Subject: tracked cargo robot for field trials

Hello,

We are a field robotics group at an agricultural university. We need a tracked cargo robot, driven by radio with a camera picture, to bring soil and crop samples off wet plots where our pick-up leaves ruts. With our partner institutes we will build about 40 a year in our own workshop. Students will change things inside it every week, so one person must be able to open it and reach the drives and electronics with no more than 100 N of effort.

The load is 100 kg: sacks, or a box of 500 × 400 × 300 mm, put in by hand from the side. It must travel under cover but aired. Allow for jolts of 3 g. Laden, the robot should reach 4 km/h on the level, climb and hold on 25 degrees, and cover 10 km of level field track on one charge. Mean ground pressure must stay under 15 kPa and ground clearance above 120 mm. The aerial should stand at least 1.3 m above the ground, clear of the crop.

It has to pass gates 1.3 m wide, fit a trailer bed 1.8 m long and weigh no more than 270 kg empty. Our chargers and test equipment are made for 48 V and 3 kW of rated drive power, so please keep to both. It works outdoors in rain, down to −10 °C, and should reach IP23. It needs an emergency stop to ISO 13850 and must stop by itself when the radio is lost. Our recovery chains end in 19 mm hitch pins, which should drop into the rear of the robot.

Material, bought parts and outside work should come to less than €12,000 per robot.

Regards,
Field Robotics Group

The designer's answer:

**Sharing 1.3 m between hull and belts**

I start with mass. I allow 230 kg empty, so 330 kg laden, or 3,240 N on the ground. At 15 kPa that needs at least 0.216 m² of belt. A snowmobile belt 228 mm wide with 818 mm on the ground gives 2 × 0.228 × 0.818 = 0.373 m², or 8.7 kPa. A 150 mm belt of the same length would give 13.2 kPa, which leaves little for soft ground, where the belts press harder under the wheels. A moulded belt of my own would need a mould, which 40 robots a year can't repay under the €12,000 aim. So I buy the belt: 49 pitches of 50.5 mm.

Two belts take 456 mm of the gate. A hull 680 mm wide with 22 mm of air on each side brings the width to 1,180 mm.

The load could lie low inside the hull or stand on top. Battery, electronics and motors already fill the 1,054 mm floor. Another 400 mm for the box would stretch the robot from 1,606 to about 2,006 mm, too long for the trailer. The load goes on the deck, 468 mm up, about 60 mm behind the middle of the belts' ground contact.

**Pulling 330 kg up 25 degrees**

With 13% rolling resistance, the slope asks for 3,240 × (0.423 + 0.13 × 0.906) = 1,750 N. A nine-tooth sprocket on this belt has a pitch radius of 72.3 mm, so each side needs 63 Nm to climb and 50 Nm to stand.

The 3 kW splits into two 1.5 kW motors of 3,000 rpm, 4.8 Nm each. A 9:1 planetary gearbox and a 2:1 chain at 88% give 76 Nm at 167 rpm. One turn moves the belt 454.5 mm, so the speed is 4.5 km/h. A 4 Nm spring-applied brake on each motor holds 72 Nm at the sprocket.

Motors in line with the sprockets would save the chains, but gearbox, motor and brake are 338 mm long. Two end to end use up the 676 mm inside the hull before any coupling. With chains of 48 and 72 links the motors sit 169 and 323 mm ahead of the drive axis and pass each other. At the 126 Nm peak the chain pulls 126 / 0.0566 = 2.2 kN, about an eighth of an 08B's breaking load. Slots in each motor's bulkhead and a jack screw set the chain.

The sprocket could hang on the end of its shaft. The peak belt pull of 1,740 N, 130 mm out from the wall bearing, would then bend the shaft with 227 Nm. A second bearing on an arm of the track frame cuts that to about 60 Nm. The wall bearing locates the C45 shaft and the outer one floats, so weld distortion doesn't load them endways.

**Running gear without springs**

Four wheel stations a side carry the belt. Sprung arms would ride better but add pivots, springs and stops at every station. I put the middle two stations on a rocking bogie that swings 15 degrees each way, which lets a wheel rise 26 mm, and fix the others. The ride is harder, and I accept that at walking pace. The outer stations stand 818 mm apart against tipping. That leaves up to 337 mm of belt between wheels, so it presses less evenly on soft ground.

The front wheels and idler sit on a nose tube that slides in the beam, 52 mm in all, pushed by an M16 screw. The tube is stainless because its sliding faces can't keep paint. The sprocket and idler discs are milled from HDPE, with steel sleeves to take the screw preload.

Each track frame bolts to three cross members under the floor, 38.1 mm square with 3 mm walls. At 3 g one side carries 4,860 N at 136 mm from the hull wall. Shared by three members that is about 52 MPa, and about 155 MPa if one takes it all. The rear wheels stand behind the last member, so a jolt on them alone loads it with 1.33 times as much, about 206 MPa, still within S235. The members leave 147 mm of clearance.

**A load that sits on the lid**

Students need everything inside. Small hatches in a fixed deck would leave the controllers hidden under the cargo bay. So the whole deck is one lid, hinged at the stern and opening 72 degrees, with the bay on top. The price is plain: the bay must be emptied before the lid is opened. Lifting out 100 kg takes far more than 100 N, so laden, the robot misses that limit. Either the bay gets a tray that rolls the load out sideways onto a stand, or the group agrees to open it only empty; I still have to ask.

The lid's ribs are 19 mm square tube with 1.5 mm walls, five of them resting on steel pads 650 mm apart. The load at 3 g is 2,943 N. Spread along one rib, it gives 2,943 × 650 / 8 = 239,000 N·mm. One tube has a section modulus of about 540 mm³ and would see 440 MPa. A second tube welded under it raises that to about 1,510 mm³ and 158 MPa, within S235. I double the three bay ribs and one under the foredeck. A box 400 mm across bends them more, 331,000 N·mm in all, but rests on all three, so half of it on one rib gives 110 MPa.

I estimate the empty lid's moment at 315 Nm. Two gas springs push 780 N each at 171 mm from the hinge, 266 Nm together. The remaining 49 Nm needs 35 N at the front edge, or about 54 N at −10 °C, when the gas pushes a tenth less. Later in its travel the lid rises by itself, and I expect to need 80 N to pull it down.

The bay has barred grilles at front and rear for air. Roof and right wall swing up together as one hood, so a box goes in from the side. I estimate its moment at 60 Nm, or 84 N at the handle. Between the posts there are 630 mm across, and about 530 mm lengthways ahead of the vent cowl. Four eyes take lashings.

**Power, water and leads**

A 48 V, 50 Ah battery holds 2.4 kWh. Even with the slope's 13% resistance, ten level kilometres take 421 N × 10 km = 1.17 kWh at the belts, or about 1.7 kWh at 70% efficiency. The 12 V converter adds at most 120 W × 2.2 h = 0.26 kWh. The battery has its own heating for the cold. Two 60 A controllers can draw 120 A, which its protection board allows for 30 s. A laden descent at 25 degrees returns up to 1,370 N × 1.26 m/s = 1.7 kW, so a chopper and resistor take it when the battery is full, for about two minutes at a time.

A hollow gasket, squeezed from 6.5 to 4 mm when the lid lies on its rests, seals the hull. The fan and vent openings have raised rims, with a baffle and a cowl against rain. Leads to the lid hang in loops near the hinge. The stop button drops the contactor and both brakes without the processor.

**What 40 a year allows**

Nothing here earns a die or a mould. Hull, deck and plates are laser-cut S235, folded where needed; frames are sawn tube; nearly all are MIG welded and painted. Aluminium would save mass that the limit doesn't ask for, and it costs more to buy and weld. Motors, bearings, chains, wheels and switchgear are catalogue parts.

We weld and paint first, then fit shafts and sprockets, then the track frames. The belts slip on sideways with the nose run back and the road wheels off. Motors, chains and electronics go in from above, and the lid last. To change a drive disc, the belt and then the track frame come off, and the disc passes over the outer bearing.

**Against the brief**

- 100 kg at 3 g: met by calculation in ribs (158 MPa) and cross members; welds, lashing eyes and running gear to be tested.
- Box, side loading, cover and air: met, though driving rain can enter the grilles.
- Speed: met, 4.5 km/h.
- 25 degrees: met on torque, 76 Nm against 63 to climb and 72 against 50 to hold; stability isn't shown yet, as the sum below leaves too little for the tallest load. Grip and stability are to be tested.
- 10 km: met by calculation in mild weather, 2.0 of 2.4 kWh; the range at −10 °C is to be worked out, and both tested.
- Ground pressure: met as a mean, 8.7 kPa.
- Clearance: met, 147 mm.
- Aerial: met, its base is at 1.5 m.
- Width and length: met, 1,180 and 1,606 mm.
- Mass: met on the estimate of 230 kg. It may reach 240; to be weighed.
- 48 V and 3 kW: met.
- Opening effort: missed with a load in the bay. With the bay empty, 35 N up by calculation, 80 N down and 84 N for the hood estimated; to be tested.
- IP23, −10 °C and stop on radio loss: to be tested.
- Emergency stop: its height is met, 660 mm against the standard's 600 minimum; its plate is still green and must be painted yellow; its function is to be tested.
- Hitch pins: met, with 22 mm holes.
- 40 a year: met, with no dies or moulds of our own.
- €12,000: not costed; parts, material and outside work must be priced before release. The bought belt, steel sheet and plain tube serve it.

The weakest point is tipping. The brakes can give 2 × 72 / 0.0723 = 1,990 N, or 0.6 g. On 25 degrees the same force is 1,990 / 2,940 = 0.68 of the load on the ground, and the 13% rolling resistance brings it to 0.81. Losses in gears and chains help the brakes, and at 88% they could make it 0.90. With the front and rear road wheels 654 mm apart, I estimate that the laden robot would tip backward at 0.7 g with the load's centre 150 mm above the deck, so it would tip when reversing down the slope.

So the wheels stand 818 mm apart, and the idlers sit far enough in for the same belt. I estimate the laden robot's centre of gravity at 401 mm up, 415 mm ahead of the rear wheels and 403 mm behind the front ones, so it tips at about 1.0 g either way. The tallest load the bay takes has its centre about 230 mm above the deck. It lifts the robot's centre to 425 mm and leaves 403 / 425 = 0.95 forward and 0.98 backward, against 0.90 at worst. That gap is small for an estimate, so a tall load must be lashed in the middle of the bay. If the tilt test narrows it, weaker brakes must go in, since the slope needs only 50 of their 72 Nm. Empty, the robot bears about 1.2, more than I expect the belts to grip on soil.

The long ground contact makes turning harder. If the belts grip sideways with 0.7, turning on the spot takes 0.7 × 3,240 × 818 / (4 × 952) = 487 N a side, and 698 N with rolling resistance. That is 50 of the 76 Nm. The same turn on the 25-degree climb would take 95 Nm, so the robot must climb straight. The belt lies on only 100 degrees of the sprocket, two or three teeth, and whether it jumps under full brakes is to be tested.

At peak torque the motors can push with 2 × 126 / 0.0723 = 3,490 N, enough to tip the robot backward if the belts grip. Both controllers therefore have their current capped at the rated torque for driving, 2 × 76 / 0.0723 = 2,100 N, and at the brakes' 72 Nm a side for slowing. Each controller is enabled from its own side's brake feed, so the motor is cut off when the spring brake closes and the two can't add up. On a firm climb, with hardly any rolling resistance, up to 2,100 / 2,940 = 0.71 of the load is then left to tip it, which the wheels bear. Taller loads still have less to spare, so they need gentler slopes as well as gentler driving. The lid should be opened on near-level ground, since its weight then hangs toward the stern.

All this rests on an estimated centre of gravity. I won't release the robot for slopes until a tilt test with a dummy load has confirmed it.

design.py (build123d, millimetres) builds the pieces and their assembly, and ends with product, the parts list, where each made piece names the folder of its shop programs. Its other words: bodies: what moves as one, the first standing still; joins: how the copies of a body hold; joints: a tree, each at 0 in the pose drawn; stops: copies that meet at the end of a range; loops: pins that close a linkage; couples: gears, screws, belts and cables; rolls: how it runs on the floor; cables: drawn only; order: each copy with the way it comes from, and how far; show: about six seconds of the product at work; along: threaded on before the wire is fixed; carries: the load of its use; yearly: how many are made in a year; spec: the ratings, loads, sizes and flows of such a product; drives: what moves each axis; tools: tool points with their payload. Part 1 of 4:

FILE: design.py
"""Tracked cargo robot. The bow points to -y, the left side is +x, and y = 0 lies under the drive axis."""

from math import acos, asin, atan2, cos, degrees, dist, hypot, pi, radians, sin, tan

from build123d import *


# Stock
SKIN, HULL_T, STRIP, PLATE, HEAVY, THICK = 1.52, 1.9, 3.04, 4.76, 6.35, 7.94
TUBE, TUBE_WALL, TUBE_R, HEAVY_WALL, HEAVY_TUBE_R, STEP_R = 19.05, 1.5, 2, 3, 5, 4
CLEAR = {3: 3.4, 4: 4.5, 6: 6.6, 8: 9, 10: 11}
LEAD_IN, HINGE_GRIP = 0.5, 2 * PLATE + 0.7

# Hull
HULL_X, FLOOR_Z, DECK_Z, SEAL_GAP = 340, 185, 468, 4
INSIDE_X, INSIDE_Z = HULL_X - HULL_T, FLOOR_Z + HULL_T
LID_Z = DECK_Z - SKIN - TUBE
RIM_Z = LID_Z - SEAL_GAP
BOW_Y, BOW_FOOT_Y, BOW_KNUCKLE_Z = -1182, -966, 414
STERN_Y, STERN_FOOT_Y, STERN_KNUCKLE_Z = 184, 88, 420
HULL_LINE = [(BOW_Y, RIM_Z), (BOW_Y, BOW_KNUCKLE_Z), (BOW_FOOT_Y, FLOOR_Z), (STERN_FOOT_Y, FLOOR_Z), (STERN_Y, STERN_KNUCKLE_Z), (STERN_Y, RIM_Z)]
STERN_RAKE = atan2(STERN_Y - STERN_FOOT_Y, STERN_KNUCKLE_Z - FLOOR_Z)
HULL_BEND_R = 2.5
RIM_LONG, RIM_CROSS = STERN_Y - BOW_Y - 2 * HULL_T, 2 * (INSIDE_X - TUBE)
GASKET_W, GASKET_T, GASKET_WALL = 10, 6.5, 1.2  # hollow, so that 100 N squeeze its 4 m
CROSS, CROSS_YS = 38.1, (-245, -448, -680)  # cross members under the floor
CROSS_Z = FLOOR_Z - CROSS / 2
FLANGE_PITCH, FLANGE_END_R, FLANGE_H = 64, 15, 48
PAD_L, PAD_T = 96, 12.7
DRAIN, DRAIN_NUT_H, SEAL_RING_T = (0, 30), 12, 1.5
REST, REST_X = (7.938, 25), 325  # steel rests take the lid's load and keep the gasket from being pressed flat
ISOLATOR_X, SOCKET_X, PANEL_Z, PANEL_HOLE = -70, 70, 275, 22.4  # IEC 60947 22 mm panel holes
SOCKET_DEPTH, STOP_DEPTH, PANEL_SEAL, PANEL_GAP = 40, 48, (22, 33, 1.5), 1.25

# Bumper
BUMPER_D, BUMPER_WALL, BUMPER_R = 41.275, 2.5, 125
BUMPER_X, BUMPER_APEX_Y, BUMPER_Z, BUMPER_SWEEP = 482, -1326, 428, 11
WEB_X, WEB_H, STRUT_X = 178, 22, 325
BRACE_ROOT_Y, BRACE_FOOT, BRACE_TIP_X, BRACE_H, BRACE_COPE = -1112, 28, 450, 30, 18.8
HASP, HASP_R, HASP_SLOT = (-1208, 434), 12, 3

# Lid
DECK_X, DECK_FRONT, DECK_REAR = 348, -1192, 196
LID_HINGE_X, LID_HINGE, LID_EAR_R, LID_OPEN = 225, (212, 445), 15, 72
TAB_Z, TAB_W, TAB_TIP_Y, TAB_HOLE, TAB_HOLE_Y = 369, 50, 262, 22, 242  # a 19 mm hitch pin (ISO 730 category 1) drops in behind the hinge's ear
TACK, TACK_Z, TACK_COUNTS = (9, 6, 1.5), DECK_Z - 3.5, (13, 6)  # tack welds along the deck's sides and front
SCOOP_X, SCOOP_FRONT, SCOOP_REAR, SCOOP_H = 165, -878, -776, 39
MESH_PITCH, MESH_HOLE, MESH_COLUMNS, MESH_ROWS = 9.4, 6.5, 34, 4
PATCH, PATCH_X, PATCH_Y = (100, 48), 294, -1162
LAMP_Y, LAMP_PITCH = -725, 30
FAN_Y, FAN, FAN_T, FAN_PITCH, FAN_BORE = -833, 80, 25, 71.5, 76
GLAND_Y, GLAND_XS = -88, (-195, 178, 208)  # aerial, stop button, camera
VENT_Y, VENT_PITCH, VENT_COUNT, VENT = -100, 16, 13, (32, 8)
COAMING = 5  # rims that keep rain on the deck out of the air holes
BAFFLE, COWL = (200, 38), (300, 60, 30)  # the air passes round their ends, and rain at 60 degrees falls short of both rims

# Housing
HOUSE_X, HOUSE_FRONT, HOUSE_REAR, POST_H = 337, -690.5, -40, 327
FRAME_X = HOUSE_X - SKIN - TUBE / 2
EAVE_Z = DECK_Z + POST_H + TUBE
RIDGE, ROOF_REAR_Z, SEAM_Z = (-530, 994), 844, 830
ROOF_LINE = [(HOUSE_FRONT, EAVE_Z + TUBE), RIDGE, (HOUSE_REAR, ROOF_REAR_Z)]
BROW = atan2(RIDGE[1] - ROOF_LINE[0][1], RIDGE[0] - HOUSE_FRONT)
GRILLE_YS = (HOUSE_FRONT + TUBE / 2, HOUSE_REAR + 3 - TUBE / 2)
CARGO_Y, CARGO_RIB_PITCH, FOREDECK_RIB_Y = -365, 185, -960  # the housing is the cargo bay, and lies over the bogies
CARGO_RIB_YS = [CARGO_Y + k * CARGO_RIB_PITCH for k in (-1, 0, 1)]
RIB_YS = (DECK_FRONT + TUBE / 2, FOREDECK_RIB_Y, GRILLE_YS[0], *CARGO_RIB_YS, GRILLE_YS[1], DECK_REAR - 1.5 * TUBE, DECK_REAR - TUBE / 2)
DOUBLER_L, DOUBLER_YS = 560, (FOREDECK_RIB_Y, *CARGO_RIB_YS)  # a second tube under these ribs: each bears the payload at 3 g
STRINGER_X, STRINGER_YS = 305, RIB_YS[1:-2]  # tubes along under these ribs keep the gas springs from bowing the empty lid off its gasket
REST_YS, GASKET_REAR = RIB_YS[1:6], RIB_YS[-2] + 7.5
BAR_PITCH, BAYS, RUNG_ZS = 139, 4, (504.5, 705.5)
BAR_XS = [FRAME_X - k * BAR_PITCH for k in range(BAYS + 1)]
RAIL_Z, RAIL_BOLT_XS = 715, BAR_XS[::2]
RAIL_L = BAYS * BAR_PITCH + TUBE
RING_D, RING_BOSS, SIDE_RING_ZS = 54, 4, (535, 739)
HOOD_HINGE_YS, HOOD_HINGE, HOOD_EAR_R, HOOD_OPEN = (-578, -144), (HOUSE_X + 11, 810), 9.5, 105
HANDLE_Y, HANDLE_L, HANDLE_Z, HANDLE_OUT, HANDLE_FOOT = -356, 106, 562, 45, 36
LATCH_YS, LATCH_Z, LATCH_THREAD = (HOUSE_FRONT + 30, HOUSE_REAR - 30), DECK_Z + TUBE / 2, 30
WALL_HOLE_D, WALL_HOLE_Z = 10, 499
STITCH, STITCH_YS = (44, 7, 1.8), (-64, -140, -225, -370, -490, -666)  # stitch welds on the right wall's seam
STOP_X, STOP_Y, STOP_Z, STOP_PLATE_H = (BAR_XS[2] + BAR_XS[3]) / 2, GRILLE_YS[1] + TUBE / 2 + STRIP, 660, 60  # on the rear grille, over the 600 of ISO 13850
DOME_UP, DOME_D, DOME_BASE, DOME_PCD = 148, 86, 11, 64
MAST_FOOT_H, MAST_LAP, MAST_TOP_Z, MAST_BOLT_ZS = 550, 133, 1500, (915, 995)
MAST_X, MAST_Y = BAR_XS[-1], GRILLE_YS[1] + TUBE
MAST_START_Z = DECK_Z + MAST_FOOT_H - MAST_LAP
MAST_DRAIN_D, MAST_DRAIN_UP = 5, 7  # lets rain out of the open foot, on its inboard face and over the weld

# Stays: two gas springs carry the lid, and a locking stay holds the hood; each ends the travel when it is fully out
STAY_D, STAY_ROD, STAY_PLAY, STAY_POST_L, STAY_TAP, STAY_DRILL = 14, 8, 1, 26, 16, 19
GAS_D, GAS_NECK, GAS_NEWTONS = 19, 24, 600
SHOULDER_D, SHOULDER_THREAD = 10, 13  # ISO 7379: the bolts tighten on their shoulders and leave the eyes free
STERN_FRAME_X, STERN_FRAME_FOOT_Y, STERN_FRAME_R = LID_HINGE_X + (PLATE - THICK) / 2, 55, 16  # in line with the hinge brackets, which take the springs' thrust back
LID_STAY, LID_STAY_X = ((CARGO_RIB_YS[-1] + TUBE, LID_Z - TUBE / 2), (110, 305)), STERN_FRAME_X + THICK + STAY_PLAY + STAY_ROD / 2
HOOD_STAY, HOOD_STAY_Y = ((MAST_X, 775), (150, EAVE_Z + TUBE / 2)), GRILLE_YS[1] - TUBE / 2 - STAY_POST_L - STAY_PLAY - STAY_D / 2

# The load: a canvas sack with a gathered neck
SACK_ROWS = [(0, 240, 212), (48, 214, 198), (85, 184, 176), (130, 146, 144), (185, 100, 102), (235, 56, 58), (265, 33, 33), (295, 25, 25), (340, 31, 31)]  # height, half width, half length
SACK_FOLDS = (0, 4, 12, 6, 10, 2, 0, 3, 11, 5, 12, 3, 0, 2, 8, 3, 9, 2, 0, 24, 5, 2, 11, 3)  # per cent of the radius, evenly round it
SACK_HEM, LASH_PITCH, EYE_THREAD = (570, 450, 2), (530, 2 * (CARGO_RIB_PITCH + TUBE)), 13  # the lashing eyes stand beside two ribs and hold its corners
NUT_L = 12

# Track: a 50.5 mm pitch snowmobile belt with one row of windows
TRACK_X, TRACK_W, TRACK_PITCH, TRACK_ROWS = 476, 228, 50.5, 49
BELT_T, TREAD_H, WINDOW, GUIDE_X, GUIDE_W, GUIDE_H = 8, 18, 30, 48, 16, 17
TEETH, DISC_T, TOOTH_H, TOOTH_ROOT, TOOTH_TIP = 9, 25.4, 13, 22, 10
PITCH_R = TEETH * TRACK_PITCH / (2 * pi)
WHEEL_D, WHEEL_W, WHEEL_OUT, WHEEL_SINK = 128, 30, 74, 0.5  # the loaded tyres press into the belt
WHEEL_Z = TREAD_H + BELT_T + WHEEL_D / 2 - WHEEL_SINK
DRIVE, IDLER, REAR_Y, FRONT_Y = (0, 256), (-905, 210), -15, -833  # the outer wheels stand far apart against tipping, and the loop fits the belt's 2474
PIVOT, BOGIE_ARM, BOGIE_R = (-448, 113), 96, 27
STATION_YS = (REAR_Y, PIVOT[0] + BOGIE_ARM, PIVOT[0] - BOGIE_ARM, FRONT_Y)
TRACK_LOOP = [(DRIVE, PITCH_R), (IDLER, PITCH_R), *[((y, WHEEL_Z), (WHEEL_D + BELT_T) / 2 - WHEEL_SINK) for y in (FRONT_Y, REAR_Y)]]

# Track frame
BEAM_Z, BEAM_IN, BEAM_FRONT = 178, 64.5, -734
BEAM_TOP, BEAM_BOTTOM = BEAM_Z + BEAM_IN / 2 + STRIP, BEAM_Z - BEAM_IN / 2 - STRIP
BEAM_OUT = BEAM_IN / 2 + PLATE
TOP_STRIP_Y, BOTTOM_STRIP_Y = -124, -305
PAD_X = TRACK_X - BEAM_OUT - PAD_T
ARM_DROP, ARM_L, ARM_W = 40, 113, 88
ARM_X = TRACK_X + BEAM_OUT + TUBE
NOSE, NOSE_FRONT, NOSE_L, NOSE_BACK, NOSE_FORWARD = 63.5, -812, 240, 30, 22
NUT_BLOCK_L, NUT_BLOCK_H, LUG_L, LUG_H, LUG_Y = 25.4, 38.1, 31.75, 41.275, -766  # both blocks span the box under them and load its side walls
SCREW_Z = BEAM_TOP + 22
SCREW_AF, SCREW_HEAD, SCREW_PILOT, LUG_BORE, LOCKNUT_T = 23.812, 10, 8, 10, 8
SCREW_L = BEAM_FRONT + NUT_BLOCK_L + LOCKNUT_T + NOSE_FORWARD - LUG_Y
AXLE_D, AXLE_SHOULDER, AXLE_TAP, AXLE_DRILL = 25.4, 69, 21, 25
BOGIE_IN, BOGIE_HUB_D, BOGIE_HUB_L, BUSH_D = 21, 38.1, 58, 25
PIN_D, PIN_AF, PIN_HEAD, PIN_THREAD = 20, 28.575, 8, 25
BOGIE_SWING = degrees(atan2(PIVOT[1] - WHEEL_Z, BOGIE_ARM) + asin((BEAM_BOTTOM - PIVOT[1] - BOGIE_R) / hypot(BOGIE_ARM, PIVOT[1] - WHEEL_Z)))

# ISO 15 bearings: bore, outside, width, inner ring's outside
B6204, B6205, B6005 = (20, 47, 14, 28.6), (25, 52, 15, 33.6), (25, 47, 12, 32)
BORE_PRESS, SEAT_PRESS, SLIP = 0.02, 0.015, 0.01  # on the diameter: turning housings N7, turning shafts m5, rings that stand still under their load g6 or H7
CLIP_GROOVE, SHAFT_GROOVE = (49.5, 1.85), (23.9, 1.3)  # DIN 472 47 and DIN 471 25
IDLER_SPACER = (NOSE - 2 * B6204[2]) / 3

# Drive line
HUB_D, HUB_L, HUB_FLANGE_D, HUB_PCD, HUB_BOLTS = 57, 50, 100, 84, 6
LIMITER_D, DISC_WASHER = 14, (8.4, 24, 2)  # steel sleeves in the plastic disc take the screws' preload and the torque
HUB_X, HUB_FLANGE = TRACK_X - HUB_L / 2, (HUB_L - DISC_T) / 2
SHAFT_D, SEAT_D, COLLAR_D, COLLAR_L, SPACER_D, SPACER_L = 30, 25, 36, 8, 32, 16
KEY_W, KEY_H, KEY_DEPTH, HUB_KEY_DEPTH = 8, 7, 4, 3.3  # DIN 6885 A
HUB_KEY, WHEEL_KEY, PINION_KEY = 40, 45, 25  # their flanks bear 88, 91 and 100 MPa at peak torque
HOUSING_D, HOUSING_FLANGE, HOUSING_BODY, HOUSING_L, HOUSING_SPIGOT, HOUSING_PCD = 100, 10, 62, 27, 1.8, 82
SEAL_D, SEAL_W, SEAL_END = 47, 7, 24
WALL_BEARING_X = HULL_X - HOUSING_SPIGOT
END_BEARING_X = HUB_X + HUB_L + SPACER_L
COVER_D, COVER_T, COVER_PCD, END_FLOAT = 80, THICK, 63, 3
CUP_L = ARM_X - END_BEARING_X + END_FLOAT
CHAIN_PITCH, CHAIN_ROLLER, CHAIN_TOOTH_W, WHEEL_HUB_L, PINION_HUB_L = 12.7, 8.51, 7.2, 50, 28  # ISO 606 08B-1
BIG_TEETH, SMALL_TEETH, CHAIN_LINKS = 28, 14, (48, 72)
CHAIN_FACE_X = WALL_BEARING_X - SPACER_L
WHEEL_HUB_X, PINION_HUB_X, CHAIN_X = CHAIN_FACE_X - WHEEL_HUB_L, CHAIN_FACE_X - PINION_HUB_L, CHAIN_FACE_X - CHAIN_TOOTH_W / 2
SHAFT_X = WHEEL_HUB_X + 0.5
SHAFT_L = ARM_X + PLATE + COVER_T - 1 - SHAFT_X
KEY_XS = (WHEEL_HUB_X + WHEEL_HUB_L / 2, TRACK_X)
MOTOR_YS = [-CHAIN_PITCH / 4 * ((m := n - (BIG_TEETH + SMALL_TEETH) / 2) + (m * m - 2 * ((BIG_TEETH - SMALL_TEETH) / pi) ** 2) ** 0.5) for n in CHAIN_LINKS]
BULKHEAD_X, BULKHEAD_YS, BULKHEAD_TOP, BULKHEAD_LIP, TIE_Z = 282, (-410, -75), 370, 28, 350
SLOT_BACK, TAKE_UP, KEEPER_UP, JACK_L = 4, 16, 75, 40  # the take-up is 3.5% of the long chain, and more than the 12.7 of two links
GEAR_FLANGE, GEAR_FLANGE_T, GEAR_PITCH, GEAR_PILOT, GEAR_D, GEAR_L, GEAR_RATIO = 126, 12, 104, 80, 115, 125, 9
MOTOR_D, MOTOR_L, BRAKE_D, BRAKE_L, ROTOR_D = 112, 165, 100, 48, 19
JACK_GAP = JACK_L - NUT_L - 4 - TAKE_UP
JACK_NUT = 22.225  # stands the screw far enough off the bulkhead for a ring spanner on its head and locknut
NUT_BAR_W, TERMINAL_BOX, TERMINAL_BOX_BACK, BRAKE_PLUG = 20, (40, 26, 60), 40, 14

# Electrics
BEARER_L, BEARER_W, BEARER_H, BEARER_BOLT_X, BEARER_YS = 640, 40, 20, 295, (-435, -730, -785, -935)
SHELF_Z = INSIDE_Z + BEARER_H
HEAT_PLATE, HEAT_PLATE_Y = (620, 335), (BEARER_YS[0] + BEARER_YS[1]) / 2
UNIT_Z, FOOT_T = SHELF_Z + HEAVY, 4
BATTERY, BATTERY_Y, POLE_X, POLE_Z, POLE_L = (540, 210, 190), (BEARER_YS[2] + BEARER_YS[3]) / 2, 250, 165, 18
STUD_H = 16
# Each unit on the heat plate: body, screw holes, terminals on its top, places
CONTROLLER = ((110, 150, 55), [(x, y) for x in (-42, 42) for y in (-84, 84)], [(-35, -55), (35, -55), (0, 55), (-35, 55), (35, 55)], [(220, -535), (-220, -535)])
CHOPPER = ((120, 76, 50), [(x, y) for x in (-69, 69) for y in (-28, 28)], [(-42, 18), (-14, 18), (10, -16)], [(160, -695)])
CHARGE_FUSE = ((60, 26, 28), [(-39, 0), (39, 0)], [(-16, 0), (16, 0)], [(-190, -650)])
FUSE = ((90, 36, 34), [(-54, 0), (54, 0)], [(-28, 0), (28, 0)], [(-222, -690)])
CONTACTOR = ((60, 54, 70), [(-39, 0), (39, 0)], [(-17, -12), (17, -12), (0, 16)], [(-85, -700)])
BUSBAR = ((100, 26, 26), [(-59, 0), (59, 0)], [(-36, 0), (-12, 0), (12, 0), (36, 0)], [(-78, -625), (78, -615)])
CONVERTER = ((74, 60, 32), [(-46, 0), (46, 0)], [(20, -15), (-20, -15)], [(98, -545)])
RADIO = ((74, 60, 26), [(-46, 0), (46, 0)], [(-22, 0), (0, 15), (22, 15)], [(98, -462)])
FUSE_BOX = ((60, 50, 34), [(-39, 0), (39, 0)], [(-18, -13), (18, 13), (-18, 13)], [(12, -700)])
RESISTOR, RESISTOR_Y, RESISTOR_BOLT_X, RESISTOR_RAIL_L = (290, 60, 60), -45, 158, 350  # under the vent
UNITS = (CONTROLLER, CHOPPER, CHARGE_FUSE, FUSE, FUSE_BOX, CONTACTOR, BUSBAR, CONVERTER, RADIO)
BOARD, BOARD_T, BOARD_AT, BOARD_PITCH, STANDOFF_H = (150, 100), 1.6, (-60, -505), (140, 90), 10
BOARD_Z, TERMINAL_PITCH, TERMINAL_Y = UNIT_Z + STANDOFF_H, 22, BOARD[1] / 2
TERMINAL_ROWS = {1: ("right brake", "stop", "left brake", "charge pilot", "fan", "lamp"), -1: ("right controller", "contactor", "sense", "left controller", "12 V", "radio")}
TERMINALS = {name: ((k - (len(row) - 1) / 2) * TERMINAL_PITCH, e * TERMINAL_Y) for e, row in TERMINAL_ROWS.items() for k, name in enumerate(row)}
BOX, BOX_WALL, BOX_SCREWS, BOX_SLOT = (162, 116, 46), 2.5, [(-89, 0), (89, 0)], (132, 22)

SIDES = (1, -1)
UP, DOWN, AFT, FORE, LEFT, RIGHT = (0, 0, 1), (0, 0, -1), (0, 1, 0), (0, -1, 0), (1, 0, 0), (-1, 0, 0)
ON = (Align.CENTER, Align.CENTER, Align.MIN)
UNDER = (Align.CENTER, Align.CENTER, Align.MAX)


def polar(radius, angle, centre=(0, 0)):
    return centre[0] + radius * cos(angle), centre[1] + radius * sin(angle)


def circle_of(diameter, count, start=0):
    return [polar(diameter / 2, radians(start + 360 * k / count)) for k in range(count)]


def corners(length, width, centre=(0, 0)):
    return [(centre[0] + i * length / 2, centre[1] + j * width / 2) for i in SIDES for j in SIDES]


def outline(*points):
    """A polygon; a third number rounds that corner."""
    flat = [p[:2] for p in points]
    if sum(a[0] * b[1] - b[0] * a[1] for a, b in zip(flat, flat[1:] + flat[:1])) < 0:
        flat.reverse()
    with BuildSketch() as sketch:
        Polygon(*flat, align=None)
        for p in points:
            if len(p) > 2:
                fillet(sketch.vertices().sort_by_distance((*p[:2], 0))[0], p[2])
    return sketch.sketch


def folded(line, t, r):
    """The section of a bent sheet that lies to the left of the line, with inside radius r (t < 0: to the right)."""
    ways = [atan2(b[1] - a[1], b[0] - a[0]) for a, b in zip(line, line[1:])]
    near, far = [], []
    for p, a, b in zip(line, ways[:1] + ways, ways + ways[-1:]):
        turn = (b - a + pi) % (2 * pi) - pi
        radii = [(r + abs(t),), (r,)][:: 1 if turn * t > 0 else -1] if turn else [(), ()]
        near.append((*p, *radii[0]))
        far.append((*polar(t / cos(turn / 2), a + turn / 2 + pi / 2, p), *radii[1]))
    return outline(*near, *far[::-1])


def wraps(loop):
    """For each wheel of a loop, the angles at which a belt meets and leaves it."""
    leave = [atan2(q[1] - p[1], q[0] - p[0]) - acos((r - s) / dist(p, q)) for (p, r), (q, s) in zip(loop, loop[1:] + loop[:1])]
    return [(a, a + (b - a) % (2 * pi)) for a, b in zip(leave[-1:] + leave, leave)]


def band(loop, grow=0):
    """The area inside a belt round these wheels."""
    ends = [[polar(r + grow, t, p) for t in (a, (a + b) / 2, b)] for (p, r), (a, b) in zip(loop, wraps(loop))]
    with BuildSketch() as sketch:
        with BuildLine():
            for here, there in zip(ends, ends[1:] + ends[:1]):
                ThreePointArc(*here)
                Line(here[2], there[0])
        make_face()
    return sketch.sketch


def stations(loop, count, shift=0):
    """Evenly spaced places on a belt: point, outward angle, and the wheel that it lies on, if any."""
    runs, turns = [], wraps(loop)
    for k, ((p, r), (a, b)) in enumerate(zip(loop, turns)):
        q, s = loop[(k + 1) % len(loop)]
        runs += [(r * (b - a), k, a), (dist(polar(r, b, p), polar(s, b, q)), None, (polar(r, b, p), b))]
    places, whole = [], sum(run[0] for run in runs)
    for n in range(count):
        s = (n + shift) % count * whole / count
        for length, k, start in runs:
            if s <= length:
                break
            s -= length
        if k is None:
            places.append((polar(s, start[1] + pi / 2, start[0]), start[1], k))
        else:
            places.append((polar(loop[k][1], start + s / loop[k][1], loop[k][0]), start + s / loop[k][1], k))
    return places


def phase(places, wheel):
    return next(angle for _, angle, k in places if k == wheel)


def swung(axis, out, up, angle):
    """Where a point of a lid, out from its hinge and up from it, lies when the lid is open by this angle."""
    return polar(up, radians(90 - angle), polar(out, radians(180 - angle), axis))


def stern_y(z):
    return STERN_FOOT_Y + (z - FLOOR_Z) * tan(STERN_RAKE)


def bumper_y(x):
    return BUMPER_APEX_Y + abs(x) * tan(radians(BUMPER_SWEEP))


def on_arm(along, across):
    return polar(across, radians(90 + ARM_DROP), polar(along, radians(180 + ARM_DROP), DRIVE))


def on_stern(x, depth=0, way=1):
    """The stern plate's plane at a switch, looking out (way 1) or in."""
    out = Vector(0, cos(STERN_RAKE), -sin(STERN_RAKE))
    return Plane(Vector(x, stern_y(PANEL_Z), PANEL_Z) - out * depth, LEFT, out * way)


def chain_loop(i):
    return [((MOTOR_YS[i], DRIVE[1]), SMALL_TEETH * CHAIN_PITCH / (2 * pi)), (DRIVE, BIG_TEETH * CHAIN_PITCH / (2 * pi))][::-1]


WINDOWS = stations(TRACK_LOOP, TRACK_ROWS, 0.5)
DRIVE_PHASE, IDLER_PHASE = phase(WINDOWS, 0), phase(WINDOWS, 1)
ROLLERS = [stations(chain_loop(i), n, (DRIVE_PHASE - wraps(chain_loop(i))[0][0]) * BIG_TEETH / (2 * pi)) for i, n in enumerate(CHAIN_LINKS)]
DOME = Plane((0, *polar(SKIN, BROW + pi / 2, polar(DOME_UP, BROW, ROOF_LINE[0]))), LEFT, (0, -sin(BROW), cos(BROW)))
BRACE_LINE = ((HULL_X, BRACE_ROOT_Y), (BRACE_TIP_X, bumper_y(BRACE_TIP_X)))
BRACE_WAY = atan2(BRACE_LINE[1][1] - BRACE_ROOT_Y, BRACE_TIP_X - HULL_X)
STRUT_L = BOW_Y - bumper_y(STRUT_X) - BUMPER_D / 2 / cos(radians(BUMPER_SWEEP))
LID_STROKE, HOOD_STROKE = (dist(fixed, swung(axis, axis[0] - u, v - axis[1], angle)) - dist(fixed, (u, v))
                           for (fixed, (u, v)), axis, angle in ((LID_STAY[::-1], LID_HINGE, LID_OPEN), (HOOD_STAY, HOOD_HINGE, HOOD_OPEN)))
LID_STAY_WAY = tuple((Vector(0, *LID_STAY[1]) - Vector(0, *LID_STAY[0])).normalized())
HOOD_STAY_WAY = tuple((Plane.XZ.from_local_coords(HOOD_STAY[1]) - Plane.XZ.from_local_coords(HOOD_STAY[0])).normalized())
SCOOP_RISE = atan2(SCOOP_H, SCOOP_REAR - SCOOP_FRONT)
UNIT_SCREWS = [(x + u, y + v) for _, holes, _, places in UNITS for x, y in places for u, v in holes]
LASHINGS = corners(*LASH_PITCH, (0, CARGO_Y))
BOX_SCREW_PLACES = [(BOARD_AT[0] + u, BOARD_AT[1] + v) for u, v in BOX_SCREWS]


def square_tube(length, holes=(), size=TUBE, wall=TUBE_WALL, r=TUBE_R):
    """A square tube along z from 0, with cross holes (z, diameter) along x."""
    with BuildPart() as tube:
        with BuildSketch():
            RectangleRounded(size, size, r)
            RectangleRounded(size - 2 * wall, size - 2 * wall, r - wall, mode=Mode.SUBTRACT)
        extrude(amount=length)
        for z, d in holes:
            with Locations((0, 0, z)):
                Cylinder(d / 2, size, rotation=(0, 90, 0), mode=Mode.SUBTRACT)
    return tube.part


def turned(*profile):
    """A body of revolution about z, from its (radius, z) corners."""
    with BuildPart() as body:
        revolve(Plane.XZ * outline(*profile), Axis.Z)
    return body.part


def sleeve(bore, outside, length, edge=0):
    with BuildPart() as ring:
        with BuildSketch():
            Circle(outside / 2)
            Circle(bore / 2, mode=Mode.SUBTRACT)
        extrude(amount=length)
        if edge:
            chamfer(ring.edges().filter_by(GeomType.CIRCLE), edge)
    return ring.part


def blank(shape, t, *holes):
    """A flat piece: its outline, its thickness, and round holes as (diameter, places)."""
    with BuildPart() as piece:
        with BuildSketch():
            add(shape)
            for d, places in holes:
                with Locations(*places):
                    Circle(d / 2, mode=Mode.SUBTRACT)
        extrude(amount=t)
    return piece.part


def oblong(u0, u1, v0, v1, r=None):
    return outline(*[(u, v, r) if r else (u, v) for u, v in ((u0, v0), (u1, v0), (u1, v1), (u0, v1))])


def eared(axis, r, *points):
    """A lug: a polygon with a round ear at its pivot."""
    with BuildSketch() as sketch:
        add(outline(*points))
        with Locations(axis):
            Circle(r)
    return sketch.sketch


# Hull
def make_hull_shell():
    with BuildPart() as shell:
        extrude(Plane.YZ * folded(HULL_LINE, HULL_T, HULL_BEND_R), INSIDE_X, both=True)
        with BuildSketch(on_stern(ISOLATOR_X), on_stern(SOCKET_X)):
            Circle(PANEL_HOLE / 2)
        extrude(amount=-HULL_T, mode=Mode.SUBTRACT)
        with Locations((*DRAIN, FLOOR_Z)):
            Cylinder(CLEAR[10] / 2, HULL_T, align=ON, mode=Mode.SUBTRACT)
    return shell.part


def make_hull_side():
    shape = outline(HULL_LINE[0], *[(*p, HULL_BEND_R + HULL_T) for p in HULL_LINE[1:-1]], HULL_LINE[-1])
    return blank(shape, HULL_T, (HOUSING_BODY + 0.3, [DRIVE]), (CLEAR[8], [(DRIVE[0] + u, DRIVE[1] + v) for u, v in circle_of(HOUSING_PCD, 4, 45)]))


def make_side_rim():
    return square_tube(RIM_LONG)


def make_end_rim():
    return square_tube(RIM_CROSS)


def make_cross_member():
    return square_tube(2 * (PAD_X - HEAVY), size=CROSS, wall=HEAVY_WALL, r=HEAVY_TUBE_R)


def make_cross_flange():
    loop = [((FLANGE_PITCH / 2, 0), FLANGE_END_R), *[((i * (FLANGE_H / 2 - 4), j * (FLANGE_H / 2 - 4)), 4) for i, j in ((1, 1), (-1, 1))],
            ((-FLANGE_PITCH / 2, 0), FLANGE_END_R), *[((i * (FLANGE_H / 2 - 4), j * (FLANGE_H / 2 - 4)), 4) for i, j in ((-1, -1), (1, -1))]]
    return blank(band(loop), HEAVY, (CLEAR[10], [(s * FLANGE_PITCH / 2, 0) for s in SIDES]), (8, [(0, 0)]))  # the middle hole vents the tube


def bearer(length, bolt_x):
    line = [(-BEARER_W / 2, 0), (-BEARER_W / 2, BEARER_H), (BEARER_W / 2, BEARER_H), (BEARER_W / 2, 0)]
    with BuildPart() as channel:
        extrude(Plane.YZ * folded(line, -STRIP, 3.5), length / 2, both=True)
        with Locations(*[(s * bolt_x, 0, BEARER_H) for s in SIDES]):
            Hole(8.7 / 2, STRIP)  # M6 self-clinching nuts
    return channel.part


def make_bearer():
    return bearer(BEARER_L, BEARER_BOLT_X)


def make_resistor_rail():
    return bearer(RESISTOR_RAIL_L, RESISTOR_BOLT_X)


def make_stern_frame():
    """A rib inside the stern plate, from the floor to the rim, for the foot of a gas spring."""
    pin, rim = LID_STAY[1], RIM_Z - TUBE
    plate = lambda z: (stern_y(z) - HULL_T / cos(STERN_RAKE), z)
    shape = eared(pin, STERN_FRAME_R, (STERN_FRAME_FOOT_Y, INSIDE_Z), (STERN_FOOT_Y - 8, INSIDE_Z), plate(INSIDE_Z + 8), plate(rim - 12), (STERN_Y - 8, rim), (STERN_Y - TUBE - 6, rim),
                  (pin[0] - STERN_FRAME_R + 3, pin[1] + 6))
    return blank(shape, THICK, (8, [pin]))  # tapped M8


def bulkhead(motor_y):
    """The motor's wall. Its top is folded inward and leaves the chain open from above; slots set the chain's tension."""
    line = [(BULKHEAD_X, INSIDE_Z), (BULKHEAD_X, BULKHEAD_TOP - PLATE), (BULKHEAD_X - BULKHEAD_LIP, BULKHEAD_TOP - PLATE)]
    with BuildPart() as wall:
        extrude(Plane.XZ.offset(-BULKHEAD_YS[1]) * folded(line, -PLATE, 5.5), BULKHEAD_YS[1] - BULKHEAD_YS[0])
        with BuildSketch(Plane.YZ.offset(BULKHEAD_X)):
            with Locations((motor_y + (SLOT_BACK - TAKE_UP) / 2, DRIVE[1])):
                SlotCenterToCenter(SLOT_BACK + TAKE_UP, GEAR_PILOT + 0.4)
                with Locations(*corners(GEAR_PITCH, GEAR_PITCH), (0, KEEPER_UP)):
                    SlotCenterToCenter(SLOT_BACK + TAKE_UP, CLEAR[8])
        extrude(amount=PLATE, mode=Mode.SUBTRACT)
    return wall.part


def make_bulkhead_tie():
    return square_tube(INSIDE_X - BULKHEAD_X - PLATE)


def make_left_bulkhead():
    return bulkhead(MOTOR_YS[0])


def make_right_bulkhead():
    with BuildPart() as wall:
        add(mirror(bulkhead(MOTOR_YS[1]), Plane.YZ, mode=Mode.PRIVATE))
    return wall.part


def make_bumper():
    with BuildPart() as bumper:
        with BuildLine() as path:
            FilletPolyline(*[(x, bumper_y(x) - BUMPER_APEX_Y) for x in (-BUMPER_X, 0, BUMPER_X)], radius=BUMPER_R)
        with BuildSketch(Plane((-BUMPER_X, bumper_y(BUMPER_X) - BUMPER_APEX_Y), z_dir=(*polar(1, -radians(BUMPER_SWEEP)), 0))):
            Circle(BUMPER_D / 2)
            Circle(BUMPER_D / 2 - BUMPER_WALL, mode=Mode.SUBTRACT)
        sweep(path=path.wire())
    return bumper.part


def make_bumper_web():
    sweep_back = radians(BUMPER_SWEEP)
    centre = BOW_Y - bumper_y(WEB_X) - PLATE / 2 * tan(sweep_back)
    return blank(oblong(0, centre, -WEB_H / 2, WEB_H / 2), PLATE, (BUMPER_D / cos(sweep_back), [(centre, 0)]))


def make_bumper_brace():
    skew, length = pi / 2 + BRACE_WAY - radians(BUMPER_SWEEP), dist(*BRACE_LINE)
    with BuildPart() as brace:
        extrude(Plane.XY * folded([(0, BRACE_FOOT), (0, 0), polar(length - 6, BRACE_WAY)], PLATE, 5.5), BRACE_H / 2, both=True)
        with BuildSketch(Plane((*polar(length, BRACE_WAY), 0), (*polar(1, BRACE_WAY), 0), (*polar(1, BRACE_WAY + pi / 2), 0))):
            with Locations((BRACE_COPE - BUMPER_D / 2 / cos(skew), 0)):
                Circle(BRACE_COPE)  # coped to the pipe
        extrude(amount=PLATE, mode=Mode.SUBTRACT)
    return brace.part


def make_bumper_strut():
    with BuildPart() as strut:
        add(sleeve(TUBE - 2 * TUBE_WALL, TUBE, STRUT_L + 5))
        split(bisect_by=Plane((0, 0, STRUT_L), z_dir=(sin(radians(BUMPER_SWEEP)), 0, cos(radians(BUMPER_SWEEP)))), keep=Keep.BOTTOM)
    return strut.part


def tow_tab_blank():
    shape = outline((-TAB_W / 2, stern_y(TAB_Z)), (TAB_W / 2, stern_y(TAB_Z)), (TAB_W / 2, TAB_TIP_Y, 22), (-TAB_W / 2, TAB_TIP_Y, 22))
    return blank(shape, PLATE, (TAB_HOLE, [(0, TAB_HOLE_Y)]))


def make_tow_tab():
    with BuildPart() as tab:
        add(tow_tab_blank())
        split(bisect_by=Plane((0, stern_y(TAB_Z), 0), z_dir=on_stern(0).z_dir))  # bevelled to the stern's rake
    return tab.part


def make_lid_bracket():
    foot = TAB_Z + PLATE
    shape = eared(LID_HINGE, LID_EAR_R, (stern_y(foot), foot), (DECK_REAR, foot), (LID_HINGE[0] + 7, LID_HINGE[1] - 11), LID_HINGE, (STERN_Y, RIM_Z - 6), (STERN_Y, STERN_KNUCKLE_Z))
    return blank(shape, PLATE, (10.3, [LID_HINGE]))


def make_hasp_eye():
    shape = eared(HASP, HASP_R, (HASP[0], HASP[1] - HASP_R + 1), (BOW_Y, BOW_KNUCKLE_Z + 3), (BOW_Y, RIM_Z - 2), (HASP[0], RIM_Z - 2))
    return blank(shape, HEAVY, (6, [HASP]))  # tapped M6


def make_lid_rest():
    with BuildPart() as rest:
        Box(*REST, SEAL_GAP, align=ON)
    return rest.part


def make_stay_post():
    """Its M8 hole is blind, so that the tap stays out of the tube behind it."""
    with BuildPart() as post:
        Box(TUBE, TUBE, STAY_POST_L, align=ON)
        add(turned((0, 0), (4, 0), (4, STAY_TAP), (3.4, STAY_TAP), (3.4, STAY_DRILL), (0, STAY_DRILL + 2)), mode=Mode.SUBTRACT)
    return post.part


def square_nut(size):
    with BuildPart() as block:
        Box(size, size, NUT_L, align=ON)
        Cylinder(4, NUT_L, align=ON, mode=Mode.SUBTRACT)  # tapped M8
    return block.part


def make_latch_nut():
    """The welded nut of the hood's wing screws, and of the lashing eyes too."""
    return square_nut(TUBE)


def make_jack_nut():
    return square_nut(JACK_NUT)


def make_gasket():
    def strip(inset):
        with BuildSketch() as ring:
            for edge, mode in ((inset, Mode.ADD), (GASKET_W - inset, Mode.SUBTRACT)):
                add(oblong(edge - HULL_X, HULL_X - edge, BOW_Y + edge, GASKET_REAR - edge), mode=mode)
        return Pos(0, 0, inset) * ring.sketch

    with BuildPart() as gasket:
        extrude(strip(0), GASKET_T)
        extrude(strip(GASKET_WALL), GASKET_T - 2 * GASKET_WALL, mode=Mode.SUBTRACT)
    return gasket.part


# Lid
def make_deck():
    with BuildPart() as deck:
        add(blank(oblong(-DECK_X, DECK_X, DECK_FRONT, DECK_REAR, 2), SKIN, (FAN_BORE, [(0, FAN_Y)]), (5.4, corners(FAN_PITCH, FAN_PITCH, (0, FAN_Y))),
                  (CLEAR[4], [(s * LAMP_PITCH / 2, LAMP_Y) for s in SIDES]), (8, [(0, LAMP_Y)]), (CLEAR[8], LASHINGS),
                  (16.3, [(x, GLAND_Y) for x in GLAND_XS])))
        with BuildSketch():
            with Locations((0, VENT_Y)), GridLocations(VENT_PITCH, 0, VENT_COUNT, 1):
                SlotOverall(*VENT, rotation=90)
        extrude(amount=SKIN, mode=Mode.SUBTRACT)
    return deck.part


def make_lid_rail():
    return square_tube(DECK_REAR - DECK_FRONT)


def make_lid_rib():
    return square_tube(2 * (DECK_X - TUBE))


def make_rib_doubler():
    return square_tube(DOUBLER_L)


def make_lid_stringer():
    return square_tube(STRINGER_YS[-1] - STRINGER_YS[0] + TUBE)


def make_lid_lug():
    shape = eared(LID_HINGE, LID_EAR_R, (DECK_REAR, LID_Z + 1), (LID_HINGE[0] - 8, LID_HINGE[1] - 10), (LID_HINGE[0], LID_HINGE[1] + LID_EAR_R - 1), (DECK_REAR, DECK_Z - 3))
    return blank(shape, PLATE, (10.3, [LID_HINGE]))


def make_hasp_tongue():
    shape = eared(HASP, HASP_R, (HASP[0] - HASP_R + 1, HASP[1]), (HASP[0] + HASP_R - 1, HASP[1]), (DECK_FRONT, LID_Z + 1), (DECK_FRONT, DECK_Z - 4), (HASP[0] - 6, DECK_Z - 8, 10))
    with BuildSketch() as tongue:
        add(shape)
        with Locations(HASP):
            SlotCenterToCenter(HASP_SLOT, CLEAR[6], mode=Mode.SUBTRACT)
    return blank(tongue.sketch, PLATE)


def make_fan_coaming():
    return sleeve(FAN_BORE, FAN_BORE + 2 * COAMING, PLATE)


def make_vent_coaming():
    length, width = (VENT_COUNT - 1) * VENT_PITCH + VENT[1] + 4, VENT[0] + 4
    with BuildSketch() as rim:
        RectangleRounded(length + 2 * COAMING, width + 2 * COAMING, 3 + COAMING)
        RectangleRounded(length, width, 3, mode=Mode.SUBTRACT)
    return blank(rim.sketch, PLATE)


def make_vent_cowl():
    length, width, height = COWL
    with BuildPart() as cowl:
        extrude(Plane.YZ * folded([(-width / 2, 0), (-width / 2, height), (width / 2, height), (width / 2, 0)], -SKIN, 2), length / 2, both=True)
    return cowl.part


def make_scoop_baffle():
    return blank(oblong(-BAFFLE[0] / 2, BAFFLE[0] / 2, 0, BAFFLE[1]), SKIN)


def make_corner_patch():
    return blank(oblong(-PATCH[0] / 2, PATCH[0] / 2, -PATCH[1] / 2, PATCH[1] / 2, 3), SKIN)


def make_scoop_top():
    return blank(oblong(-SCOOP_X, SCOOP_X, 0, hypot(SCOOP_H, SCOOP_REAR - SCOOP_FRONT)), SKIN)


def make_scoop_cheek():
    return blank(outline((SCOOP_FRONT, DECK_Z), (SCOOP_REAR - 6, DECK_Z), (SCOOP_REAR - 6, DECK_Z + 6 * tan(SCOOP_RISE)), (SCOOP_FRONT, DECK_Z + SCOOP_H)), SKIN)


def make_scoop_mesh():
    with BuildPart() as mesh:
        with BuildSketch():
            Rectangle(2 * SCOOP_X, SCOOP_H)
            with GridLocations(MESH_PITCH, MESH_PITCH, MESH_COLUMNS, MESH_ROWS):
                Rectangle(MESH_HOLE, MESH_HOLE, mode=Mode.SUBTRACT)
        extrude(amount=SKIN)
    return mesh.part


# Housing: the left wall and both grilles stand on the deck; roof and right wall swing up as one hood
def make_post():
    return square_tube(POST_H)


def make_drilled_post():
    return square_tube(POST_H, [(RAIL_Z - DECK_Z, CLEAR[6])])


def make_rung():
    return square_tube(BAR_PITCH - TUBE)


def make_grille_rail():
    return square_tube(RAIL_L, [(x - BAR_XS[-1] + TUBE / 2, CLEAR[6]) for x in RAIL_BOLT_XS])


def make_eave_rail():
    return square_tube(HOUSE_REAR - HOUSE_FRONT)


def make_sill():
    return square_tube(HOUSE_REAR - HOUSE_FRONT, [(y - HOUSE_FRONT, CLEAR[8]) for y in LATCH_YS])


def make_header():
    return square_tube(2 * FRAME_X - TUBE)


def make_left_wall():
    return blank(oblong(HOUSE_FRONT, HOUSE_REAR, DECK_Z, DECK_Z + POST_H + 3), SKIN)


def make_right_wall():
    return blank(oblong(HOUSE_FRONT, HOUSE_REAR, DECK_Z + TUBE - 1.5, SEAM_Z), SKIN, (WALL_HOLE_D, [(y, WALL_HOLE_Z) for y in LATCH_YS]))


def gable(z):
    return blank(outline((HOUSE_FRONT, z), (HOUSE_REAR, z), ROOF_LINE[2], (*RIDGE, 2), ROOF_LINE[0]), SKIN)


def make_left_gable():
    return gable(EAVE_Z + 1)


def make_right_gable():
    return gable(SEAM_Z)


def make_roof():
    with BuildPart() as roof:
        extrude(Plane.YZ * folded(ROOF_LINE, SKIN, 2), HOUSE_X, both=True)
        with BuildSketch(DOME):
            Circle(8)
            with Locations(*circle_of(DOME_PCD, 3, 90)):
                Circle(CLEAR[4] / 2)
        extrude(amount=-SKIN, mode=Mode.SUBTRACT)
    return roof.part


def make_handle():
    with BuildPart() as handle:
        extrude(Plane.XZ * folded([(0, -HANDLE_FOOT), (0, 0), (-HANDLE_OUT, 0)], STRIP, 3.5), HANDLE_L / 2, both=True)
        fillet(handle.edges().filter_by(Axis.Z).group_by(Axis.X)[0], 14)
    return handle.part


def make_wall_leaf():
    x, z = HOOD_HINGE
    shape = eared(HOOD_HINGE, HOOD_EAR_R, (HOUSE_X, z - 78), (HOUSE_X + 6, z - 78), (HOUSE_X + 9, z - 22), (x + 7, z - 3), HOOD_HINGE, (HOUSE_X, z - 13))
    return blank(shape, PLATE, (6.3, [HOOD_HINGE]))


def make_hood_leaf():
    x, z = HOOD_HINGE
    shape = eared(HOOD_HINGE, HOOD_EAR_R, (HOUSE_X, z + 66), (HOUSE_X, EAVE_Z + 2), HOOD_HINGE, (x + 7, z + 3), (HOUSE_X + 9, z + 22), (HOUSE_X + 6, z + 66))
    return blank(shape, PLATE, (6.3, [HOOD_HINGE]))


def make_mast_foot():
    with BuildPart() as foot:
        add(square_tube(MAST_FOOT_H, [(z - DECK_Z, CLEAR[6]) for z in MAST_BOLT_ZS]))
        with Locations((0, 0, MAST_DRAIN_UP)):
            Cylinder(MAST_DRAIN_D / 2, TUBE, rotation=(0, 90, 0), align=ON, mode=Mode.SUBTRACT)
    return foot.part


def make_mast():
    return square_tube(MAST_TOP_Z - MAST_START_Z, [(z - MAST_START_Z, CLEAR[6]) for z in MAST_BOLT_ZS])


def make_stop_plate():
    return blank(oblong(-BAR_PITCH / 2, BAR_PITCH / 2, -STOP_PLATE_H / 2, STOP_PLATE_H / 2, 5), STRIP, (PANEL_HOLE, [(0, 0)]))


# Track frame
def make_beam_plate():
    y, z = PIVOT
    shape = outline((BEAM_FRONT, BEAM_TOP), (BEAM_FRONT, BEAM_BOTTOM), (y - 57, BEAM_BOTTOM, 3), (y - 40, z - 26, 38), (y + 40, z - 26, 38), (y + 57, BEAM_BOTTOM, 3),
                    (BOTTOM_STRIP_Y, BEAM_BOTTOM), (-258, 151, 5), (-220, 121), (REAR_Y + 2, WHEEL_Z - 40, 30), (REAR_Y + 40, 106),
                    on_arm(ARM_L - TUBE - 2, -ARM_W / 2 - 2), (*on_arm(ARM_L - TUBE - 2, ARM_W / 2 + 2), 4), (TOP_STRIP_Y + 2, BEAM_TOP))
    return blank(shape, PLATE, (AXLE_D + 0.3, [(REAR_Y, WHEEL_Z)]), (PIN_D + 0.2, [PIVOT]))


def make_top_strip():
    return blank(oblong(-BEAM_IN / 2, BEAM_IN / 2, BEAM_FRONT, TOP_STRIP_Y), STRIP)


def make_bottom_strip():
    return blank(oblong(-BEAM_IN / 2, BEAM_IN / 2, BEAM_FRONT, BOTTOM_STRIP_Y), STRIP)


def make_beam_pad():
    return blank(oblong(-PAD_L / 2, PAD_L / 2, -CROSS / 2, CROSS / 2), PAD_T, (10, [(s * FLANGE_PITCH / 2, 0) for s in SIDES]))  # tapped M10


def make_arm_step():
    return square_tube(ARM_W, wall=HEAVY_WALL, r=STEP_R)


def make_arm_plate():
    """Its wide bolt holes let the bearing cup find the shaft's axis before it is clamped."""
    loop = [(DRIVE, COVER_D / 2), (on_arm(ARM_L - 2, ARM_W / 2 - 1), 3), (on_arm(ARM_L - 2, 1 - ARM_W / 2), 3)]
    return blank(band(loop), PLATE, (38, [DRIVE]), (10.5, [(DRIVE[0] + u, DRIVE[1] + v) for u, v in circle_of(COVER_PCD, 4)]))


def make_nut_block():
    return blank(oblong(-BEAM_OUT, BEAM_OUT, SCREW_Z - BEAM_TOP - NUT_BLOCK_H, SCREW_Z - BEAM_TOP), NUT_BLOCK_L, (16, [(0, 0)]))  # tapped M16


def make_nose_tube():
    return square_tube(NOSE_L, size=NOSE, wall=HEAVY_WALL, r=HEAVY_TUBE_R)


def make_nose_plate():
    back, top = BEAM_FRONT - NOSE_BACK, BEAM_Z + NOSE / 2 - 6
    shape = outline((back, top), (-824, top, 10), (IDLER[0] + 26, IDLER[1] + 40, 30), (IDLER[0] - 38, IDLER[1] + 32, 34), (IDLER[0] - 38, IDLER[1] - 30, 34),
                    (-880, 97), (FRONT_Y, WHEEL_Z - 36, 28), (back, BEAM_BOTTOM - 5))
    return blank(shape, PLATE, (AXLE_D + 0.3, [(FRONT_Y, WHEEL_Z)]), (B6204[0] + 0.2, [IDLER]))


def make_nose_lug():
    foot = BEAM_Z + NOSE / 2 - SCREW_Z
    return blank(oblong(1 - NOSE / 2, NOSE / 2 - 1, foot, foot + LUG_H), LUG_L, (LUG_BORE, [(0, 0)]))


def hex_headed(af, height, shank):
    """A pin from hexagon bar: the head stands on z = 0, and the turned shank points down."""
    with BuildPart() as pin:
        with BuildSketch():
            RegularPolygon(af / 2, 6, major_radius=False)
        extrude(amount=height)
        add(turned((0, 0), *shank, (0, shank[-1][1])))
    return pin.part


PILOT_R, CLIP_AT = SCREW_PILOT / 2, SCREW_L + LUG_L + 0.5
TENSION_SHANK = [(6.6, 0), (6.6, -4), (8, -4), (8, 1.5 - SCREW_L), (6.5, -SCREW_L), (PILOT_R, -SCREW_L), (PILOT_R, -CLIP_AT), (3, -CLIP_AT), (3, -CLIP_AT - 0.8),
                 (PILOT_R, -CLIP_AT - 0.8), (PILOT_R, -CLIP_AT - 4.5), (PILOT_R - 0.5, -CLIP_AT - 5)]  # M16 with its relief, and a groove for a DIN 6799 6 clip
PIN_SHANK = [(PIN_D / 2 - 0.025, 0), (PIN_D / 2 - 0.025, 0.6 - 2 * BEAM_OUT), (PIN_D / 2 - 0.525, 0.1 - 2 * BEAM_OUT), (6.6, 0.1 - 2 * BEAM_OUT), (6.6, -2 * BEAM_OUT - 2.9),
             (8, -2 * BEAM_OUT - 2.9), (8, 1.5 - 2 * BEAM_OUT - PIN_THREAD), (6.5, -2 * BEAM_OUT - PIN_THREAD)]  # M16 with its relief


def make_tension_screw():
    return hex_headed(SCREW_AF, SCREW_HEAD, TENSION_SHANK)


def make_pivot_pin():
    return hex_headed(PIN_AF, PIN_HEAD, PIN_SHANK)


def make_bogie_plate():
    ends = [(s * BOGIE_ARM, WHEEL_Z - PIVOT[1]) for s in SIDES]
    shape = band([(ends[0], BOGIE_R), ((0, 0), BOGIE_R), (ends[1], BOGIE_R)])
    return blank(shape, PLATE, (BOGIE_HUB_D + 0.3, [(0, 0)]), (AXLE_D + 0.3, ends))


def make_bogie_hub():
    return sleeve(BUSH_D, BOGIE_HUB_D, BOGIE_HUB_L, LEAD_IN)


def tapped_end(z, way):
    """The profile of an M10 hole in a shaft's end, from the axis outward."""
    return [(0, z + way * AXLE_DRILL), (4.25, z + way * AXLE_DRILL), (4.25, z + way * AXLE_TAP), (5, z + way * AXLE_TAP), (5, z)]


def make_axle():
    end, r = AXLE_SHOULDER + B6204[2] - 0.3, (B6204[0] - SLIP) / 2
    half = [(AXLE_D / 2, AXLE_SHOULDER), (r, AXLE_SHOULDER), (r, end - LEAD_IN), (r - LEAD_IN, end), *tapped_end(end, -1)[::-1]]
    return turned(*[(u, -v) for u, v in half[::-1]], *half)

def make_idler_axle():
    r, end = (B6204[0] - SLIP) / 2, 0.5 - NOSE - 2 * PLATE
    return turned(*tapped_end(end, 1), (r - LEAD_IN, end), (r, end + LEAD_IN), (r, 0), (18, 0), (18, 4.5), (16.5, 6), (0, 6))


def make_idler_spacer():
    return sleeve(B6204[0] + 0.2, 25.4, IDLER_SPACER, 0.3)


def make_track_sprocket():
    root = PITCH_R - BELT_T / 2
    with BuildPart() as disc:
        with BuildSketch() as face:
            Circle(root)
            with PolarLocations(0, TEETH):
                add(outline((root - 3, -TOOTH_ROOT / 2), (root + TOOTH_H, -TOOTH_TIP / 2, 3), (root + TOOTH_H, TOOTH_TIP / 2, 3), (root - 3, TOOTH_ROOT / 2)))
            fillet([v for v in face.vertices() if abs(hypot(v.X, v.Y) - root) < 0.01], 5)
            Circle(HUB_D / 2 + 0.1, mode=Mode.SUBTRACT)
            with Locations(*circle_of(HUB_PCD, HUB_BOLTS, 30)):
                Circle(LIMITER_D / 2, mode=Mode.SUBTRACT)
        extrude(amount=DISC_T)
    return disc.part


def hub(*bore):
    with BuildPart() as body:
        add(turned(*bore, (HUB_D / 2 - 1, HUB_L), (HUB_D / 2, HUB_L - 1), (HUB_D / 2, HUB_FLANGE), (HUB_FLANGE_D / 2 - LEAD_IN, HUB_FLANGE),
                   (HUB_FLANGE_D / 2, HUB_FLANGE - LEAD_IN), (HUB_FLANGE_D / 2, 0)))
        with Locations(*circle_of(HUB_PCD, HUB_BOLTS, 30)):
            Cylinder(4, HUB_FLANGE, align=ON, mode=Mode.SUBTRACT)  # tapped M8
    return body.part


def make_drive_hub():
    with BuildPart() as body:
        add(hub((SHAFT_D / 2 + LEAD_IN, 0), (SHAFT_D / 2, LEAD_IN), (SHAFT_D / 2, HUB_L - LEAD_IN), (SHAFT_D / 2 + LEAD_IN, HUB_L)))
        Box(SHAFT_D / 2 + HUB_KEY_DEPTH, KEY_W, HUB_L, align=(Align.MIN, Align.CENTER, Align.MIN), mode=Mode.SUBTRACT)
    return body.part


IDLER_SEAT = (HUB_L - IDLER_SPACER) / 2 - B6204[2]


def clip_groove(r, z):
    return [(r, z), (CLIP_GROOVE[0] / 2, z), (CLIP_GROOVE[0] / 2, z + CLIP_GROOVE[1]), (r, z + CLIP_GROOVE[1])]


def make_idler_hub():
    r = (B6204[1] - BORE_PRESS) / 2
    return hub((20.5, 0), (20.5, IDLER_SEAT), (r, IDLER_SEAT), *clip_groove(r, HUB_L - IDLER_SEAT), (r, HUB_L - LEAD_IN), (r + LEAD_IN, HUB_L))


# Drive line
def keyway(radius, z, length):
    with BuildPart() as slot:
        with BuildSketch(Plane((radius - KEY_DEPTH, 0, z), UP, LEFT)):
            SlotOverall(length, KEY_W)
        extrude(amount=KEY_H)
    return slot.part


SHAFT_STEPS = [x - SHAFT_X for x in (WALL_BEARING_X + B6205[2], HUB_X, HUB_X + HUB_L - 0.5, END_BEARING_X + B6005[2])]


def make_drive_shaft():
    """Only the bearing seats are m5; the chain wheel and the spacers slide on."""
    seat, body, (wall, collar, step, groove), floor = (SEAT_D + SEAT_PRESS) / 2, SHAFT_D / 2 - SLIP, SHAFT_STEPS, SHAFT_GROOVE[0] / 2
    slide = SEAT_D / 2 - SLIP
    with BuildPart() as shaft:
        add(turned(*tapped_end(0, 1), (slide - LEAD_IN, 0), (slide, LEAD_IN), (slide, wall - B6205[2] - 2), (seat, wall - B6205[2] - 1), (seat, wall), (body - 0.7, wall), (body, wall + 2),
                   (body, collar - COLLAR_L), (COLLAR_D / 2, collar - COLLAR_L), (COLLAR_D / 2, collar), (body, collar), (body, step - LEAD_IN), (body - LEAD_IN, step), (seat, step),
                   (seat, groove), (floor, groove), (floor, groove + SHAFT_GROOVE[1]), (slide, groove + SHAFT_GROOVE[1]),
                   (slide, SHAFT_L - 1), (slide - 1, SHAFT_L), (3, SHAFT_L), (0, SHAFT_L - 3 / tan(radians(30)))))
        add(keyway(SEAT_D / 2, KEY_XS[0] - SHAFT_X, WHEEL_KEY), mode=Mode.SUBTRACT)
        add(keyway(SHAFT_D / 2, KEY_XS[1] - SHAFT_X, HUB_KEY), mode=Mode.SUBTRACT)
    return shaft.part


def make_shaft_spacer():
    """Its collar bears on a hub, outside the bore's chamfer; its slim end touches only a bearing's inner ring."""
    with BuildPart() as spacer:
        for outside, length in ((SPACER_D - 1, SPACER_L), (COLLAR_D, COLLAR_L)):
            add(sleeve(SEAT_D + 0.2, outside, length, 0.3))
    return spacer.part


def make_wall_housing():
    """The bearing is tight on the shaft and slides in here, so it keeps its clearance; the shoulder and the nut ring hold it."""
    r, seat, body = (B6205[1] + SLIP) / 2, B6205[2] - HOUSING_SPIGOT, HOUSING_BODY / 2
    with BuildPart() as housing:
        add(turned((r + LEAD_IN, -HOUSING_SPIGOT), (r, LEAD_IN - HOUSING_SPIGOT), (r, seat), (SEAL_D / 2 + 0.4, seat), (SEAL_D / 2, seat + 1), (SEAL_D / 2, SEAL_END), (16, SEAL_END),
                   (16, HOUSING_L), (body - 1.5, HOUSING_L), (body, HOUSING_L - 1.5), (body, HOUSING_FLANGE), (HOUSING_D / 2, HOUSING_FLANGE), (HOUSING_D / 2, LEAD_IN),
                   (HOUSING_D / 2 - LEAD_IN, 0), (body, 0), (body, LEAD_IN - HOUSING_SPIGOT), (body - LEAD_IN, -HOUSING_SPIGOT)))
        with Locations(*circle_of(HOUSING_PCD, 4, 45)):
            Cylinder(CLEAR[8] / 2, HOUSING_FLANGE, align=ON, mode=Mode.SUBTRACT)
    return housing.part


def make_nut_ring():
    with BuildSketch() as ring:
        Circle(HOUSING_D / 2)
    return blank(ring.sketch, THICK, (46, [(0, 0)]), (8, circle_of(HOUSING_PCD, 4, 45)))  # tapped M8
